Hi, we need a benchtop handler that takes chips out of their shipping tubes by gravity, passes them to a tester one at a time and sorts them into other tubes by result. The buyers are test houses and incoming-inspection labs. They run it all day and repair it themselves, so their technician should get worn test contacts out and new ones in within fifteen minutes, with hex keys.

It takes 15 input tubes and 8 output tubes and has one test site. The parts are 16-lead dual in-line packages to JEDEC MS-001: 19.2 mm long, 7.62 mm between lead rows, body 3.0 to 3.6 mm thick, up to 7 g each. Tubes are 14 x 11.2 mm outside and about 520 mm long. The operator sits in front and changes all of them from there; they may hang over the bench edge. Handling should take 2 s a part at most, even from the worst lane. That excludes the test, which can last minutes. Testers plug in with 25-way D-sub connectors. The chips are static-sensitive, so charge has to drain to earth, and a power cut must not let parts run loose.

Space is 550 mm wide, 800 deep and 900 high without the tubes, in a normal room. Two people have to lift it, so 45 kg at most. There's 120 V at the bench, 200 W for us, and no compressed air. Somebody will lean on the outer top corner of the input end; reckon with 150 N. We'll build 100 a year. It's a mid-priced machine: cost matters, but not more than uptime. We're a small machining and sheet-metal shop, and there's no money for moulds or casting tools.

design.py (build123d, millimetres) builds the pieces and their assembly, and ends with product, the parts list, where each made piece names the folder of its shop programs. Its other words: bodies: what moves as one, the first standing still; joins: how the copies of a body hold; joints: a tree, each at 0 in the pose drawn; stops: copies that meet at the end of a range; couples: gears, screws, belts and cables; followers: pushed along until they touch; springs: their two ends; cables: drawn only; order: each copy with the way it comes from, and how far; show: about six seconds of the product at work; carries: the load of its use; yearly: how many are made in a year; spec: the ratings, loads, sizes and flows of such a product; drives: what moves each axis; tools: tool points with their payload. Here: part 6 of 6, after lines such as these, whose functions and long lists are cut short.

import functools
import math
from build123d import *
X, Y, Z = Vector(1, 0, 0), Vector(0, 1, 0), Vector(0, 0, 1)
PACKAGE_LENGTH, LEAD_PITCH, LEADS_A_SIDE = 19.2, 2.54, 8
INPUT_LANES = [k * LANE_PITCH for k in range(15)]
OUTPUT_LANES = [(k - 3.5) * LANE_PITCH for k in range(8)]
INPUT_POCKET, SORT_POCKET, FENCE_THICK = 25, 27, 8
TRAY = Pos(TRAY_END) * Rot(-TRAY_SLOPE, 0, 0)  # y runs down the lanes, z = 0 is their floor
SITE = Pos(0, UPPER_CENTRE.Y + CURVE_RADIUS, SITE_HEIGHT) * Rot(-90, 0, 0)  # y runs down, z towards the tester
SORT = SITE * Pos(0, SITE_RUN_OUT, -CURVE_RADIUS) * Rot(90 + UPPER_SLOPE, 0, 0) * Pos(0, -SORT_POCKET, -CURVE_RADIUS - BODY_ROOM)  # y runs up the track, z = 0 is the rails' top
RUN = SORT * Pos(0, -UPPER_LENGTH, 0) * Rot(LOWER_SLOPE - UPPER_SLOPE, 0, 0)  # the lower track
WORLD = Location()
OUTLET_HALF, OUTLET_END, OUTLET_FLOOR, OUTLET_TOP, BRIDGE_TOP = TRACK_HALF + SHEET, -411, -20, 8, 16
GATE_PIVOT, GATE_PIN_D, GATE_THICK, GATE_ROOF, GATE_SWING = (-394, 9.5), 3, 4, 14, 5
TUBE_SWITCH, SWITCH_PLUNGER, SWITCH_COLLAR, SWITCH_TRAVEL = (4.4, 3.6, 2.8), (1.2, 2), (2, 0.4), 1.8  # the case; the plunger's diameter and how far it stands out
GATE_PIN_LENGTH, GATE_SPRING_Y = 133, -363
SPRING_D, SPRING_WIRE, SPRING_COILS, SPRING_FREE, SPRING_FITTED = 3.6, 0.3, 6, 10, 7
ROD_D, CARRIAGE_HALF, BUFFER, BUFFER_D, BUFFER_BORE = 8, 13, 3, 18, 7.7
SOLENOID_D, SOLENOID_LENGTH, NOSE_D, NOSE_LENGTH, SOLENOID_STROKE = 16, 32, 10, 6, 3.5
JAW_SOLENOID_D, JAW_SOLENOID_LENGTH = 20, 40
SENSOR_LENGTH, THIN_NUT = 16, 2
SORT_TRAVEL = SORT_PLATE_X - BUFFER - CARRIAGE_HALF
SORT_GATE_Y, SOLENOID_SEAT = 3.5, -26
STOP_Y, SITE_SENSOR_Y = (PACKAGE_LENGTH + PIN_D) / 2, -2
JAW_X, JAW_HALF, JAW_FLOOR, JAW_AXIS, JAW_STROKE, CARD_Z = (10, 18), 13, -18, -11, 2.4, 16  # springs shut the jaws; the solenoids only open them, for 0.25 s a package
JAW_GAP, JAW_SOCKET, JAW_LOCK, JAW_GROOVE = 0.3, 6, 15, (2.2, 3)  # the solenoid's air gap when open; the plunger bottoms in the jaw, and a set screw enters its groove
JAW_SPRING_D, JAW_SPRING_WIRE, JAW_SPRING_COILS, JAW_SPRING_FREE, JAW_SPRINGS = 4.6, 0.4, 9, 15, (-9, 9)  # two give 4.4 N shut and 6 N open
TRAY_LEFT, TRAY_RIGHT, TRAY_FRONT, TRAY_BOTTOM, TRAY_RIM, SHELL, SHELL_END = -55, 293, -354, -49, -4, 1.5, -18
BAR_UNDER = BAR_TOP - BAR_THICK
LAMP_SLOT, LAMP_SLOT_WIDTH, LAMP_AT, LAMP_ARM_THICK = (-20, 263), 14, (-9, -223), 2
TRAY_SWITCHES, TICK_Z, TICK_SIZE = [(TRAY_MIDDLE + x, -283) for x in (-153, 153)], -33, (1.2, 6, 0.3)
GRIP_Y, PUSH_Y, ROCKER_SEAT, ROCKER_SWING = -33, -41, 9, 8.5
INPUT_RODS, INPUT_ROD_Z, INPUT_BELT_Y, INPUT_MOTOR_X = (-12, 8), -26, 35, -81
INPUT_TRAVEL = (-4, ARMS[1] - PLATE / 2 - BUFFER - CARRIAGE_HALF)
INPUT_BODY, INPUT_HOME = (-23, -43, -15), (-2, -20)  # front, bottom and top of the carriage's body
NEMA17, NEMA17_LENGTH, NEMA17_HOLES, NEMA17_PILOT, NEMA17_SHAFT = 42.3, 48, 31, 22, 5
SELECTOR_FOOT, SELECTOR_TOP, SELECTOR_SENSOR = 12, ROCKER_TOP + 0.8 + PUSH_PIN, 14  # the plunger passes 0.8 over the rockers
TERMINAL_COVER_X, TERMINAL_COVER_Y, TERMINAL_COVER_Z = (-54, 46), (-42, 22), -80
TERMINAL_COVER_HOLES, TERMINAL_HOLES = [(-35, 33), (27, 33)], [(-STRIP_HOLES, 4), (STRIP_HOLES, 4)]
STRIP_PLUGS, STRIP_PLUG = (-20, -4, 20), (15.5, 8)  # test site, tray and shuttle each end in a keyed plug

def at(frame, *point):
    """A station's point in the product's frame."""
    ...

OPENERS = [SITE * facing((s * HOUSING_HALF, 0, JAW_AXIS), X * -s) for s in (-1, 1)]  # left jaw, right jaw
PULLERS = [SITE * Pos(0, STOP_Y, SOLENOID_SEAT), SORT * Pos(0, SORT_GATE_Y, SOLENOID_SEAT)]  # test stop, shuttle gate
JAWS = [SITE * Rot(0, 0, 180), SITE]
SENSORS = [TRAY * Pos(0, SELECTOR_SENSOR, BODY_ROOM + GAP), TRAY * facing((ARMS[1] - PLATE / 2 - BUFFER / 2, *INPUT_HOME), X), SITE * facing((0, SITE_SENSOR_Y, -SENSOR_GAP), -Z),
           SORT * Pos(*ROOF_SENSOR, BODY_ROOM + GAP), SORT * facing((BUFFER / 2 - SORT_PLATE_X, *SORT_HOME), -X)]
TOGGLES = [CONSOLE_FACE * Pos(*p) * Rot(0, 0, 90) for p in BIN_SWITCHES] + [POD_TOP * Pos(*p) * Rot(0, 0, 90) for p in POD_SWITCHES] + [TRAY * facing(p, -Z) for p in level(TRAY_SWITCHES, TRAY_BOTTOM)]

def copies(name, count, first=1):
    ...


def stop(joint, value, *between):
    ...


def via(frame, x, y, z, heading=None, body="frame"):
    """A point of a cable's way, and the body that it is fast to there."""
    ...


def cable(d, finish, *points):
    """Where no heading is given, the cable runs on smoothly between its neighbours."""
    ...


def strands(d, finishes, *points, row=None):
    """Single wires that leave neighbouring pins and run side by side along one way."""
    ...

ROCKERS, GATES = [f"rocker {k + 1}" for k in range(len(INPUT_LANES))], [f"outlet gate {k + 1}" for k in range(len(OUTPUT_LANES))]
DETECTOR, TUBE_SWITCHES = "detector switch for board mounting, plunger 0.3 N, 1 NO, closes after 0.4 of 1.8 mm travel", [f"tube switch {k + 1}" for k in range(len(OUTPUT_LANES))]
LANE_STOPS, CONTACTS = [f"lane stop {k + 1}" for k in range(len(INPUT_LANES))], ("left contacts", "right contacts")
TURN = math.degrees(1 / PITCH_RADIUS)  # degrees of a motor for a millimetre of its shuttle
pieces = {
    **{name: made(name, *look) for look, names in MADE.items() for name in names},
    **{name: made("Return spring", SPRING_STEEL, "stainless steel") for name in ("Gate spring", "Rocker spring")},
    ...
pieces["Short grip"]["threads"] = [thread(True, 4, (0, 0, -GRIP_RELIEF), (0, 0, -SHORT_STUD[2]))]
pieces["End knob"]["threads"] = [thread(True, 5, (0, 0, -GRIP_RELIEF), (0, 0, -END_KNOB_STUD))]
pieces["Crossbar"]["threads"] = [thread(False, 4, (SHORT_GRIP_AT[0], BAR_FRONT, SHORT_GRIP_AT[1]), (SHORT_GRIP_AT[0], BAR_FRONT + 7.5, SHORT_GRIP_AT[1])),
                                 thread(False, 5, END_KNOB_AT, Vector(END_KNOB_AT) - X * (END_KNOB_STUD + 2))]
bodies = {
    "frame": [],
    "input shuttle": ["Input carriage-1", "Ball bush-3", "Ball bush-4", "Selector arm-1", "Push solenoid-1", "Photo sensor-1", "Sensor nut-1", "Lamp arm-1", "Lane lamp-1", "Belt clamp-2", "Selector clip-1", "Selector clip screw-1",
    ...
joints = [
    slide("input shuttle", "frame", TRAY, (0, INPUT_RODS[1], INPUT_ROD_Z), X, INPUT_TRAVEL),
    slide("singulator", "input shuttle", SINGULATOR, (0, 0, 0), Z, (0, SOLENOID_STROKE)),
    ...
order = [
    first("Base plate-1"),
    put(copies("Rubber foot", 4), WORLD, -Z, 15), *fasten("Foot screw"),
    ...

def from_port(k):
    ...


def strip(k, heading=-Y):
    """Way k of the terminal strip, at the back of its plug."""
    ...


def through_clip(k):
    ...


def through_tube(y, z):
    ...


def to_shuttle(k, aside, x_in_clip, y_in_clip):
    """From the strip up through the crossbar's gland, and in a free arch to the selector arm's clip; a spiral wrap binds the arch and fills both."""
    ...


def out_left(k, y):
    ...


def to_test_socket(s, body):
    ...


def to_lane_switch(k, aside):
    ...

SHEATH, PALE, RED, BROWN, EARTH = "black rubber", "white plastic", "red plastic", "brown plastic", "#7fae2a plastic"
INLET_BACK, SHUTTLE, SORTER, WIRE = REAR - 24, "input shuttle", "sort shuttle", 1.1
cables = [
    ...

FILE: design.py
    cable(6, SHEATH, from_port(5), via(WORLD, 194, 474, 186), via(WORLD, 210, 486, 272), via(WORLD, 235, 515, 372), via(WORLD, 248, 503, 440), *through_clip(1), via(TRAY, 222, 26, -70),
          *through_tube(-4.8, -0.8), via(TRAY, TERMINAL_HOLES[1][0] - 4, 0, BAR_UNDER - 8, -X)),
    cable(6, SHEATH, from_port(6), via(WORLD, 241, 472, 165), via(WORLD, 239, 484, 274), via(WORLD, 261, 515, 372), via(WORLD, 288, 503, 445), *through_clip(2),
          via(TRAY, 258, 33, -72), *through_tube(4.8, -0.8), via(TRAY, -52, 31, -71, -X), via(TRAY, -84, 31, -102, -Z), via(TRAY, -86, 2, -131, -Y), via(TRAY, INPUT_MOTOR_X - 2, -26, -102, Z), via(TRAY, INPUT_MOTOR_X, -26, INPUT_ROD_Z - NEMA17 / 2, Z)),
    # From the terminal strip: jaws, test stop, site sensor, home sensor, lane switches
    *strands(WIRE, (BROWN, BROWN), *out_left(0, -22), via(SITE, -79, -22, -34), via(OPENERS[0], 0, 0, -JAW_SOLENOID_LENGTH, Z)),
    *strands(WIRE, (RED, BROWN), *out_left(1, -26), via(SITE, -40, -8, -72), via(PULLERS[0], 0, 0, -SOLENOID_LENGTH, Z)),
    cable(2, SHEATH, *out_left(2, -30), via(SITE, -24, -14, -56), via(SITE, 0, SITE_SENSOR_Y, SOLENOID_SEAT - 2, Z), via(SENSORS[2], 0, 0, SENSOR_LENGTH, -Z)),
    *strands(WIRE, (BROWN, BROWN), strip(3), via(TRAY, 0, -30, -73, X), via(TRAY, TERMINAL_COVER_X[1] + 5, -24, -76), via(SITE, 65, -42, -58), via(SITE, 79, -14, -27), via(OPENERS[1], 0, 0, -JAW_SOLENOID_LENGTH, Z)),
    cable(2, SHEATH, via(SENSORS[1], 0, 0, SENSOR_LENGTH, Z), via(TRAY, TRAY_RIGHT + 13, 0, -34, -Z), via(TRAY, TRAY_RIGHT - 2, 6, BAR_UNDER - 3, -X), *through_tube(0, 2), via(TRAY, TERMINAL_HOLES[1][0] - 4, 11, BAR_UNDER - 4, -X)),
    *strands(WIRE, (PALE, SHEATH), *to_lane_switch(0, 1.3), via(TOGGLES[11], 0, 0, -SHELL - 13.9, Z)),
    *strands(WIRE, (PALE, SHEATH), *to_lane_switch(1, -1.3), via(TRAY, 0, -262, -28, X), via(TRAY, TRAY_SWITCHES[1][0] - 40, TRAY_SWITCHES[1][1], -22, X), via(TOGGLES[12], 0, 0, -SHELL - 13.9, Z)),
    # To the input shuttle: singulator, package sensor, lane lamp
    *strands(WIRE, (SHEATH, SHEATH), *to_shuttle(11, 2, 3.2, 13), via(TRAY, 10, 13, 20, X, SHUTTLE), via(TRAY, 17, 11, 30, Z, SHUTTLE), via(TRAY, 8, -10, 60, body=SHUTTLE), via(TRAY, 0, PUSH_Y + SOLENOID_D / 2, 64, -Y, SHUTTLE)),
    cable(2, SHEATH, *to_shuttle(12, 0, 0, SELECTOR_SENSOR), via(SENSORS[0], 0, 0, SENSOR_LENGTH, -Z, SHUTTLE)),
    *strands(WIRE, (SHEATH, SHEATH), *to_shuttle(13, -2, 0.8, 11.2), via(TRAY, -7, 11.2, 19, -X, SHUTTLE), *[via(TRAY, -CARRIAGE_HALF - 1.2, y, z, heading, SHUTTLE) for y, z, heading in ((13, 11, -Z), (20, -32, -Z), (10, -41, -Y), (-24, -41, -Y))],
          via(TRAY, LAMP_AT[0], -60, -41.8, -Y, SHUTTLE), via(TRAY, *LAMP_AT, INPUT_BODY[1] + 5, -Y, SHUTTLE)),
    # Test leads
    cable(3, "grey plastic", *to_test_socket(-1, "left contacts")),
    cable(3, "grey plastic", *to_test_socket(1, "right contacts")),
]

product = {
    "name": "Benchtop gravity-feed IC test handler",
    "yearly": 100,
    "pieces": pieces,
    "bodies": bodies,
    "joins": [
        ["Console front-1", "Console wrap-1", "weld"], *[[name, "Pod wrap-1", "weld"] for name in copies("Pod side", 2)],  # TIG, dressed flush
        *[[f"Ball bush-{k}", "Sort carriage-1" if k < 3 else "Input carriage-1", "glue"] for k in (1, 2, 3, 4)],  # retaining compound
        ["Buffer-1", "Sort rod-2", "press"], ["Buffer-2", "Sort rod-2", "press"], ["Buffer-3", "Input rod-2", "press"], ["Long buffer-1", "Input rod-2", "press"],
        *[[name, "Outlet block-1", "press"] for name in copies("Outlet dowel", 2)],
        *[[f"Splice dowel-{k + 1}", f"Splice bar-{k % 2 + 1}", "press"] for k in range(4)], ["Mirror strip-1", "Upper cover-1", "glue"],
        *[[f"Head dowel-{k}", f"Upright-{(k + 1) // 2}", "press"] for k in (1, 2, 3, 4)],
        *[[name, "Loom tube-1", "press"] for name in copies("Loom bush", 2)], ["Leg bush-1", "Short leg-1", "press"],
        *[[name, sheet, "press"] for names, sheet in ((copies("Console clinch nut", 4), "Console wrap-1"), (copies("Pod clinch nut", 4), "Pod wrap-1"), (copies("Rear clinch nut", 2), "Rear panel-1"), (copies("Leg clinch nut", 2), "Short leg-1"),
                                                      (copies("Bracket clinch nut", 2), "Motor bracket-1"), (["Guard clinch nut-1"], "Motor guard-1")) for name in names],
        ["Rear panel-1", "Earth stud-1", "weld"], ["Console wrap-1", "Earth stud-2", "weld"], ["Pod side-1", "Wrist stud-1", "weld"],
        *[[f"Contact finger-{k + 1}", f"Contact card-{k // LEADS_A_SIDE + 1}", "solder"] for k in range(2 * LEADS_A_SIDE)],
        *[[name, "Lamp board-1", "solder"] for name in copies("Tube switch", len(OUTPUT_LANES))],
        ["Lane lamp-1", "Lamp arm-1", "glue"], ["Run switch-1", "Pod panel-1", "snap"], *[[name, "Terminal strip-1", "press"] for name in copies("Strip plug", len(STRIP_PLUGS))],
    ],
    "joints": joints,
    "stops": [
        stop("input shuttle", INPUT_TRAVEL[0], "Input carriage-1", "Long buffer-1"), stop("input shuttle", INPUT_TRAVEL[1], "Input carriage-1", "Buffer-3"),
        stop("sort shuttle", -SORT_TRAVEL, "Sort carriage-1", "Buffer-1"), stop("sort shuttle", SORT_TRAVEL, "Sort carriage-1", "Buffer-2"),
        *[stop("singulator", end, "Singulator plunger-1", "Push solenoid-1") for end in (0, SOLENOID_STROKE)],
        *[stop(name, end, f"Pull plunger-{k}", f"Pull solenoid-{k}") for k, name in enumerate(("test stop", "shuttle gate"), 1) for end in (0, SOLENOID_STROKE)],
        *[stop(name, end, f"Contact slider-{k}", "Contactor housing-1") for k, name in enumerate(CONTACTS, 1) for end in (0, JAW_STROKE)],
        *[stop(name, 0, f"{piece}-{k}", "Rocker block-1") for piece, names in (("Rocker", ROCKERS), ("Lane stop", LANE_STOPS)) for k, name in enumerate(names, 1)],
        *[stop(name, end, f"Outlet gate-{k}", "Gate bridge-1") for k, name in enumerate(GATES, 1) for end in (0, GATE_SWING)],
        *[stop(name, end, f"Tube switch plunger-{k}", f"Tube switch-{k}") for k, name in enumerate(TUBE_SWITCHES, 1) for end in (0, SWITCH_TRAVEL)],
    ],
    "couples": [
        {"follows": "input rotor", "drive": "input shuttle", "ratio": -TURN, "between": ["Input pulley-1", "Input carriage-1"], "belt": "Input belt-1"},
        {"follows": "input idler", "drive": "input rotor", "between": ["Idler wheel-2", "Input pulley-1"], "belt": "Input belt-1"},
        {"follows": "sort rotor", "drive": "sort shuttle", "ratio": TURN, "between": ["Sort pulley-1", "Sort carriage-1"], "belt": "Sort belt-1"},
        {"follows": "sort idler", "drive": "sort rotor", "between": ["Idler wheel-1", "Sort pulley-1"], "belt": "Sort belt-1"},
        {"follows": "upper roller", "drive": "advance", "between": ["Roller-1", "Advance pulley-1"], "belt": "Advance belt-1"},
        {"follows": "lower roller", "drive": "upper roller", "between": ["Roller-2", "Roller-1"], "belt": "Link belt-1"},
    ],
    "followers": [
        *[{"joint": name, "between": [f"Rocker-{k}", "Singulator plunger-1"], "toward": -1} for k, name in enumerate(ROCKERS, 1)],
        *[{"joint": name, "between": [f"Lane stop-{k}", f"Rocker-{k}"], "toward": -1} for k, name in enumerate(LANE_STOPS, 1)],  # it drops in 30 ms, and the next package takes 110 to reach it
        *[{"joint": name, "between": [f"Tube switch plunger-{k}", f"Outlet gate-{k}"], "toward": -1} for k, name in enumerate(TUBE_SWITCHES, 1)],
    ],
    "springs": [
        *[{"copy": f"Rocker spring-{k + 1}", "from": ["frame", at(TRAY, x, PUSH_Y, ROCKER_SEAT)], "to": [ROCKERS[k], at(TRAY, x, PUSH_Y, ROCKER_SEAT + SPRING_FITTED)]} for k, x in enumerate(INPUT_LANES)],
        *[{"copy": f"Gate spring-{k + 1}", "from": [GATES[k], at(RUN, x, GATE_SPRING_Y, BRIDGE_TOP - SPRING_FITTED)], "to": ["frame", at(RUN, x, GATE_SPRING_Y, BRIDGE_TOP)]} for k, x in enumerate(OUTPUT_LANES)],
        *[{"copy": f"Jaw spring-{2 * k + j + 1}", "from": [CONTACTS[k], at(place, JAW_X[1] - JAW_SOCKET, y, JAW_AXIS)], "to": ["frame", at(place, JAW_X[1] + JAW_STROKE, y, JAW_AXIS)]}
          for k, place in enumerate(JAWS) for j, y in enumerate(JAW_SPRINGS)],
    ],
    "drives": [  # the jaws' solenoids are rated warm at their full gap, the others by their mean force over the stroke
        {"joint": "input shuttle", "by": ["Input motor-1", "Input motor shaft-1"], "rated": 20, "peak": 25, "speed": 500},
        {"joint": "singulator", "by": ["Push solenoid-1", "Singulator plunger-1"], "rated": 7, "peak": 9, "speed": 120},
        {"joint": "test stop", "by": ["Pull solenoid-1", "Pull plunger-1"], "rated": 5, "peak": 9, "speed": 140},
        {"joint": "left contacts", "by": ["Jaw solenoid-1", "Jaw plunger-1"], "rated": 7.5, "peak": 9, "speed": 60},
        {"joint": "right contacts", "by": ["Jaw solenoid-2", "Jaw plunger-2"], "rated": 7.5, "peak": 9, "speed": 60},
        {"joint": "sort shuttle", "by": ["Sort motor-1", "Sort motor shaft-1"], "rated": 20, "peak": 25, "speed": 800},
        {"joint": "shuttle gate", "by": ["Pull solenoid-2", "Pull plunger-2"], "rated": 5, "peak": 9, "speed": 140},
        {"joint": "advance", "by": ["Advance motor-1", "Advance motor shaft-1"], "rated": 0.1, "peak": 0.2, "speed": 1920},
    ],
    "tools": [{"on": "Input carriage-1", "at": at(TRAY, 0, INPUT_POCKET - PACKAGE_LENGTH / 2, 0), "payload_kg": 0.007},
              {"on": "Sort carriage-1", "at": at(SORT, 0, SORT_POCKET / 2, 0), "payload_kg": 0.007}],
    "carries": [{"on": ["Platen-1"], "newtons": 28}],  # 15 full tubes at the rated 7 g a package
    "cables": cables,
    "order": order,
    "show": [
        {"move": {"input shuttle": INPUT_LANES[-1]}, "seconds": 1},
        {"move": {"singulator": SOLENOID_STROKE}, "seconds": 0.25}, {"move": {"singulator": 0}, "seconds": 0.25},
        {"move": {"input shuttle": 0}, "seconds": 1},
        {"move": dict.fromkeys(CONTACTS, JAW_STROKE), "seconds": 0.2}, {"move": dict.fromkeys(CONTACTS, 0), "seconds": 0.2}, {"light": True, "seconds": 0.3},
        {"move": {**dict.fromkeys(CONTACTS, JAW_STROKE), "test stop": SOLENOID_STROKE}, "seconds": 0.25},
        {"move": {**dict.fromkeys(CONTACTS, 0), "test stop": 0, "sort shuttle": OUTPUT_LANES[-1]}, "seconds": 0.5},
        {"move": {"shuttle gate": SOLENOID_STROKE, "advance": 360}, "seconds": 0.4},
        {"move": {"shuttle gate": 0, "sort shuttle": OUTPUT_LANES[0], "advance": 1080}, "seconds": 0.8},
        {"move": {"sort shuttle": 0, "advance": 1440, GATES[-1]: GATE_SWING}, "seconds": 0.5}, {"move": {GATES[-1]: 0}, "seconds": 0.25},
    ],
    "spec": {"grams": 38000, "volts": 120, "watts": 200, "loads": [{"on": "Tray cap-2", "newtons": 150, "way": [0, 0, -1]}]},
}
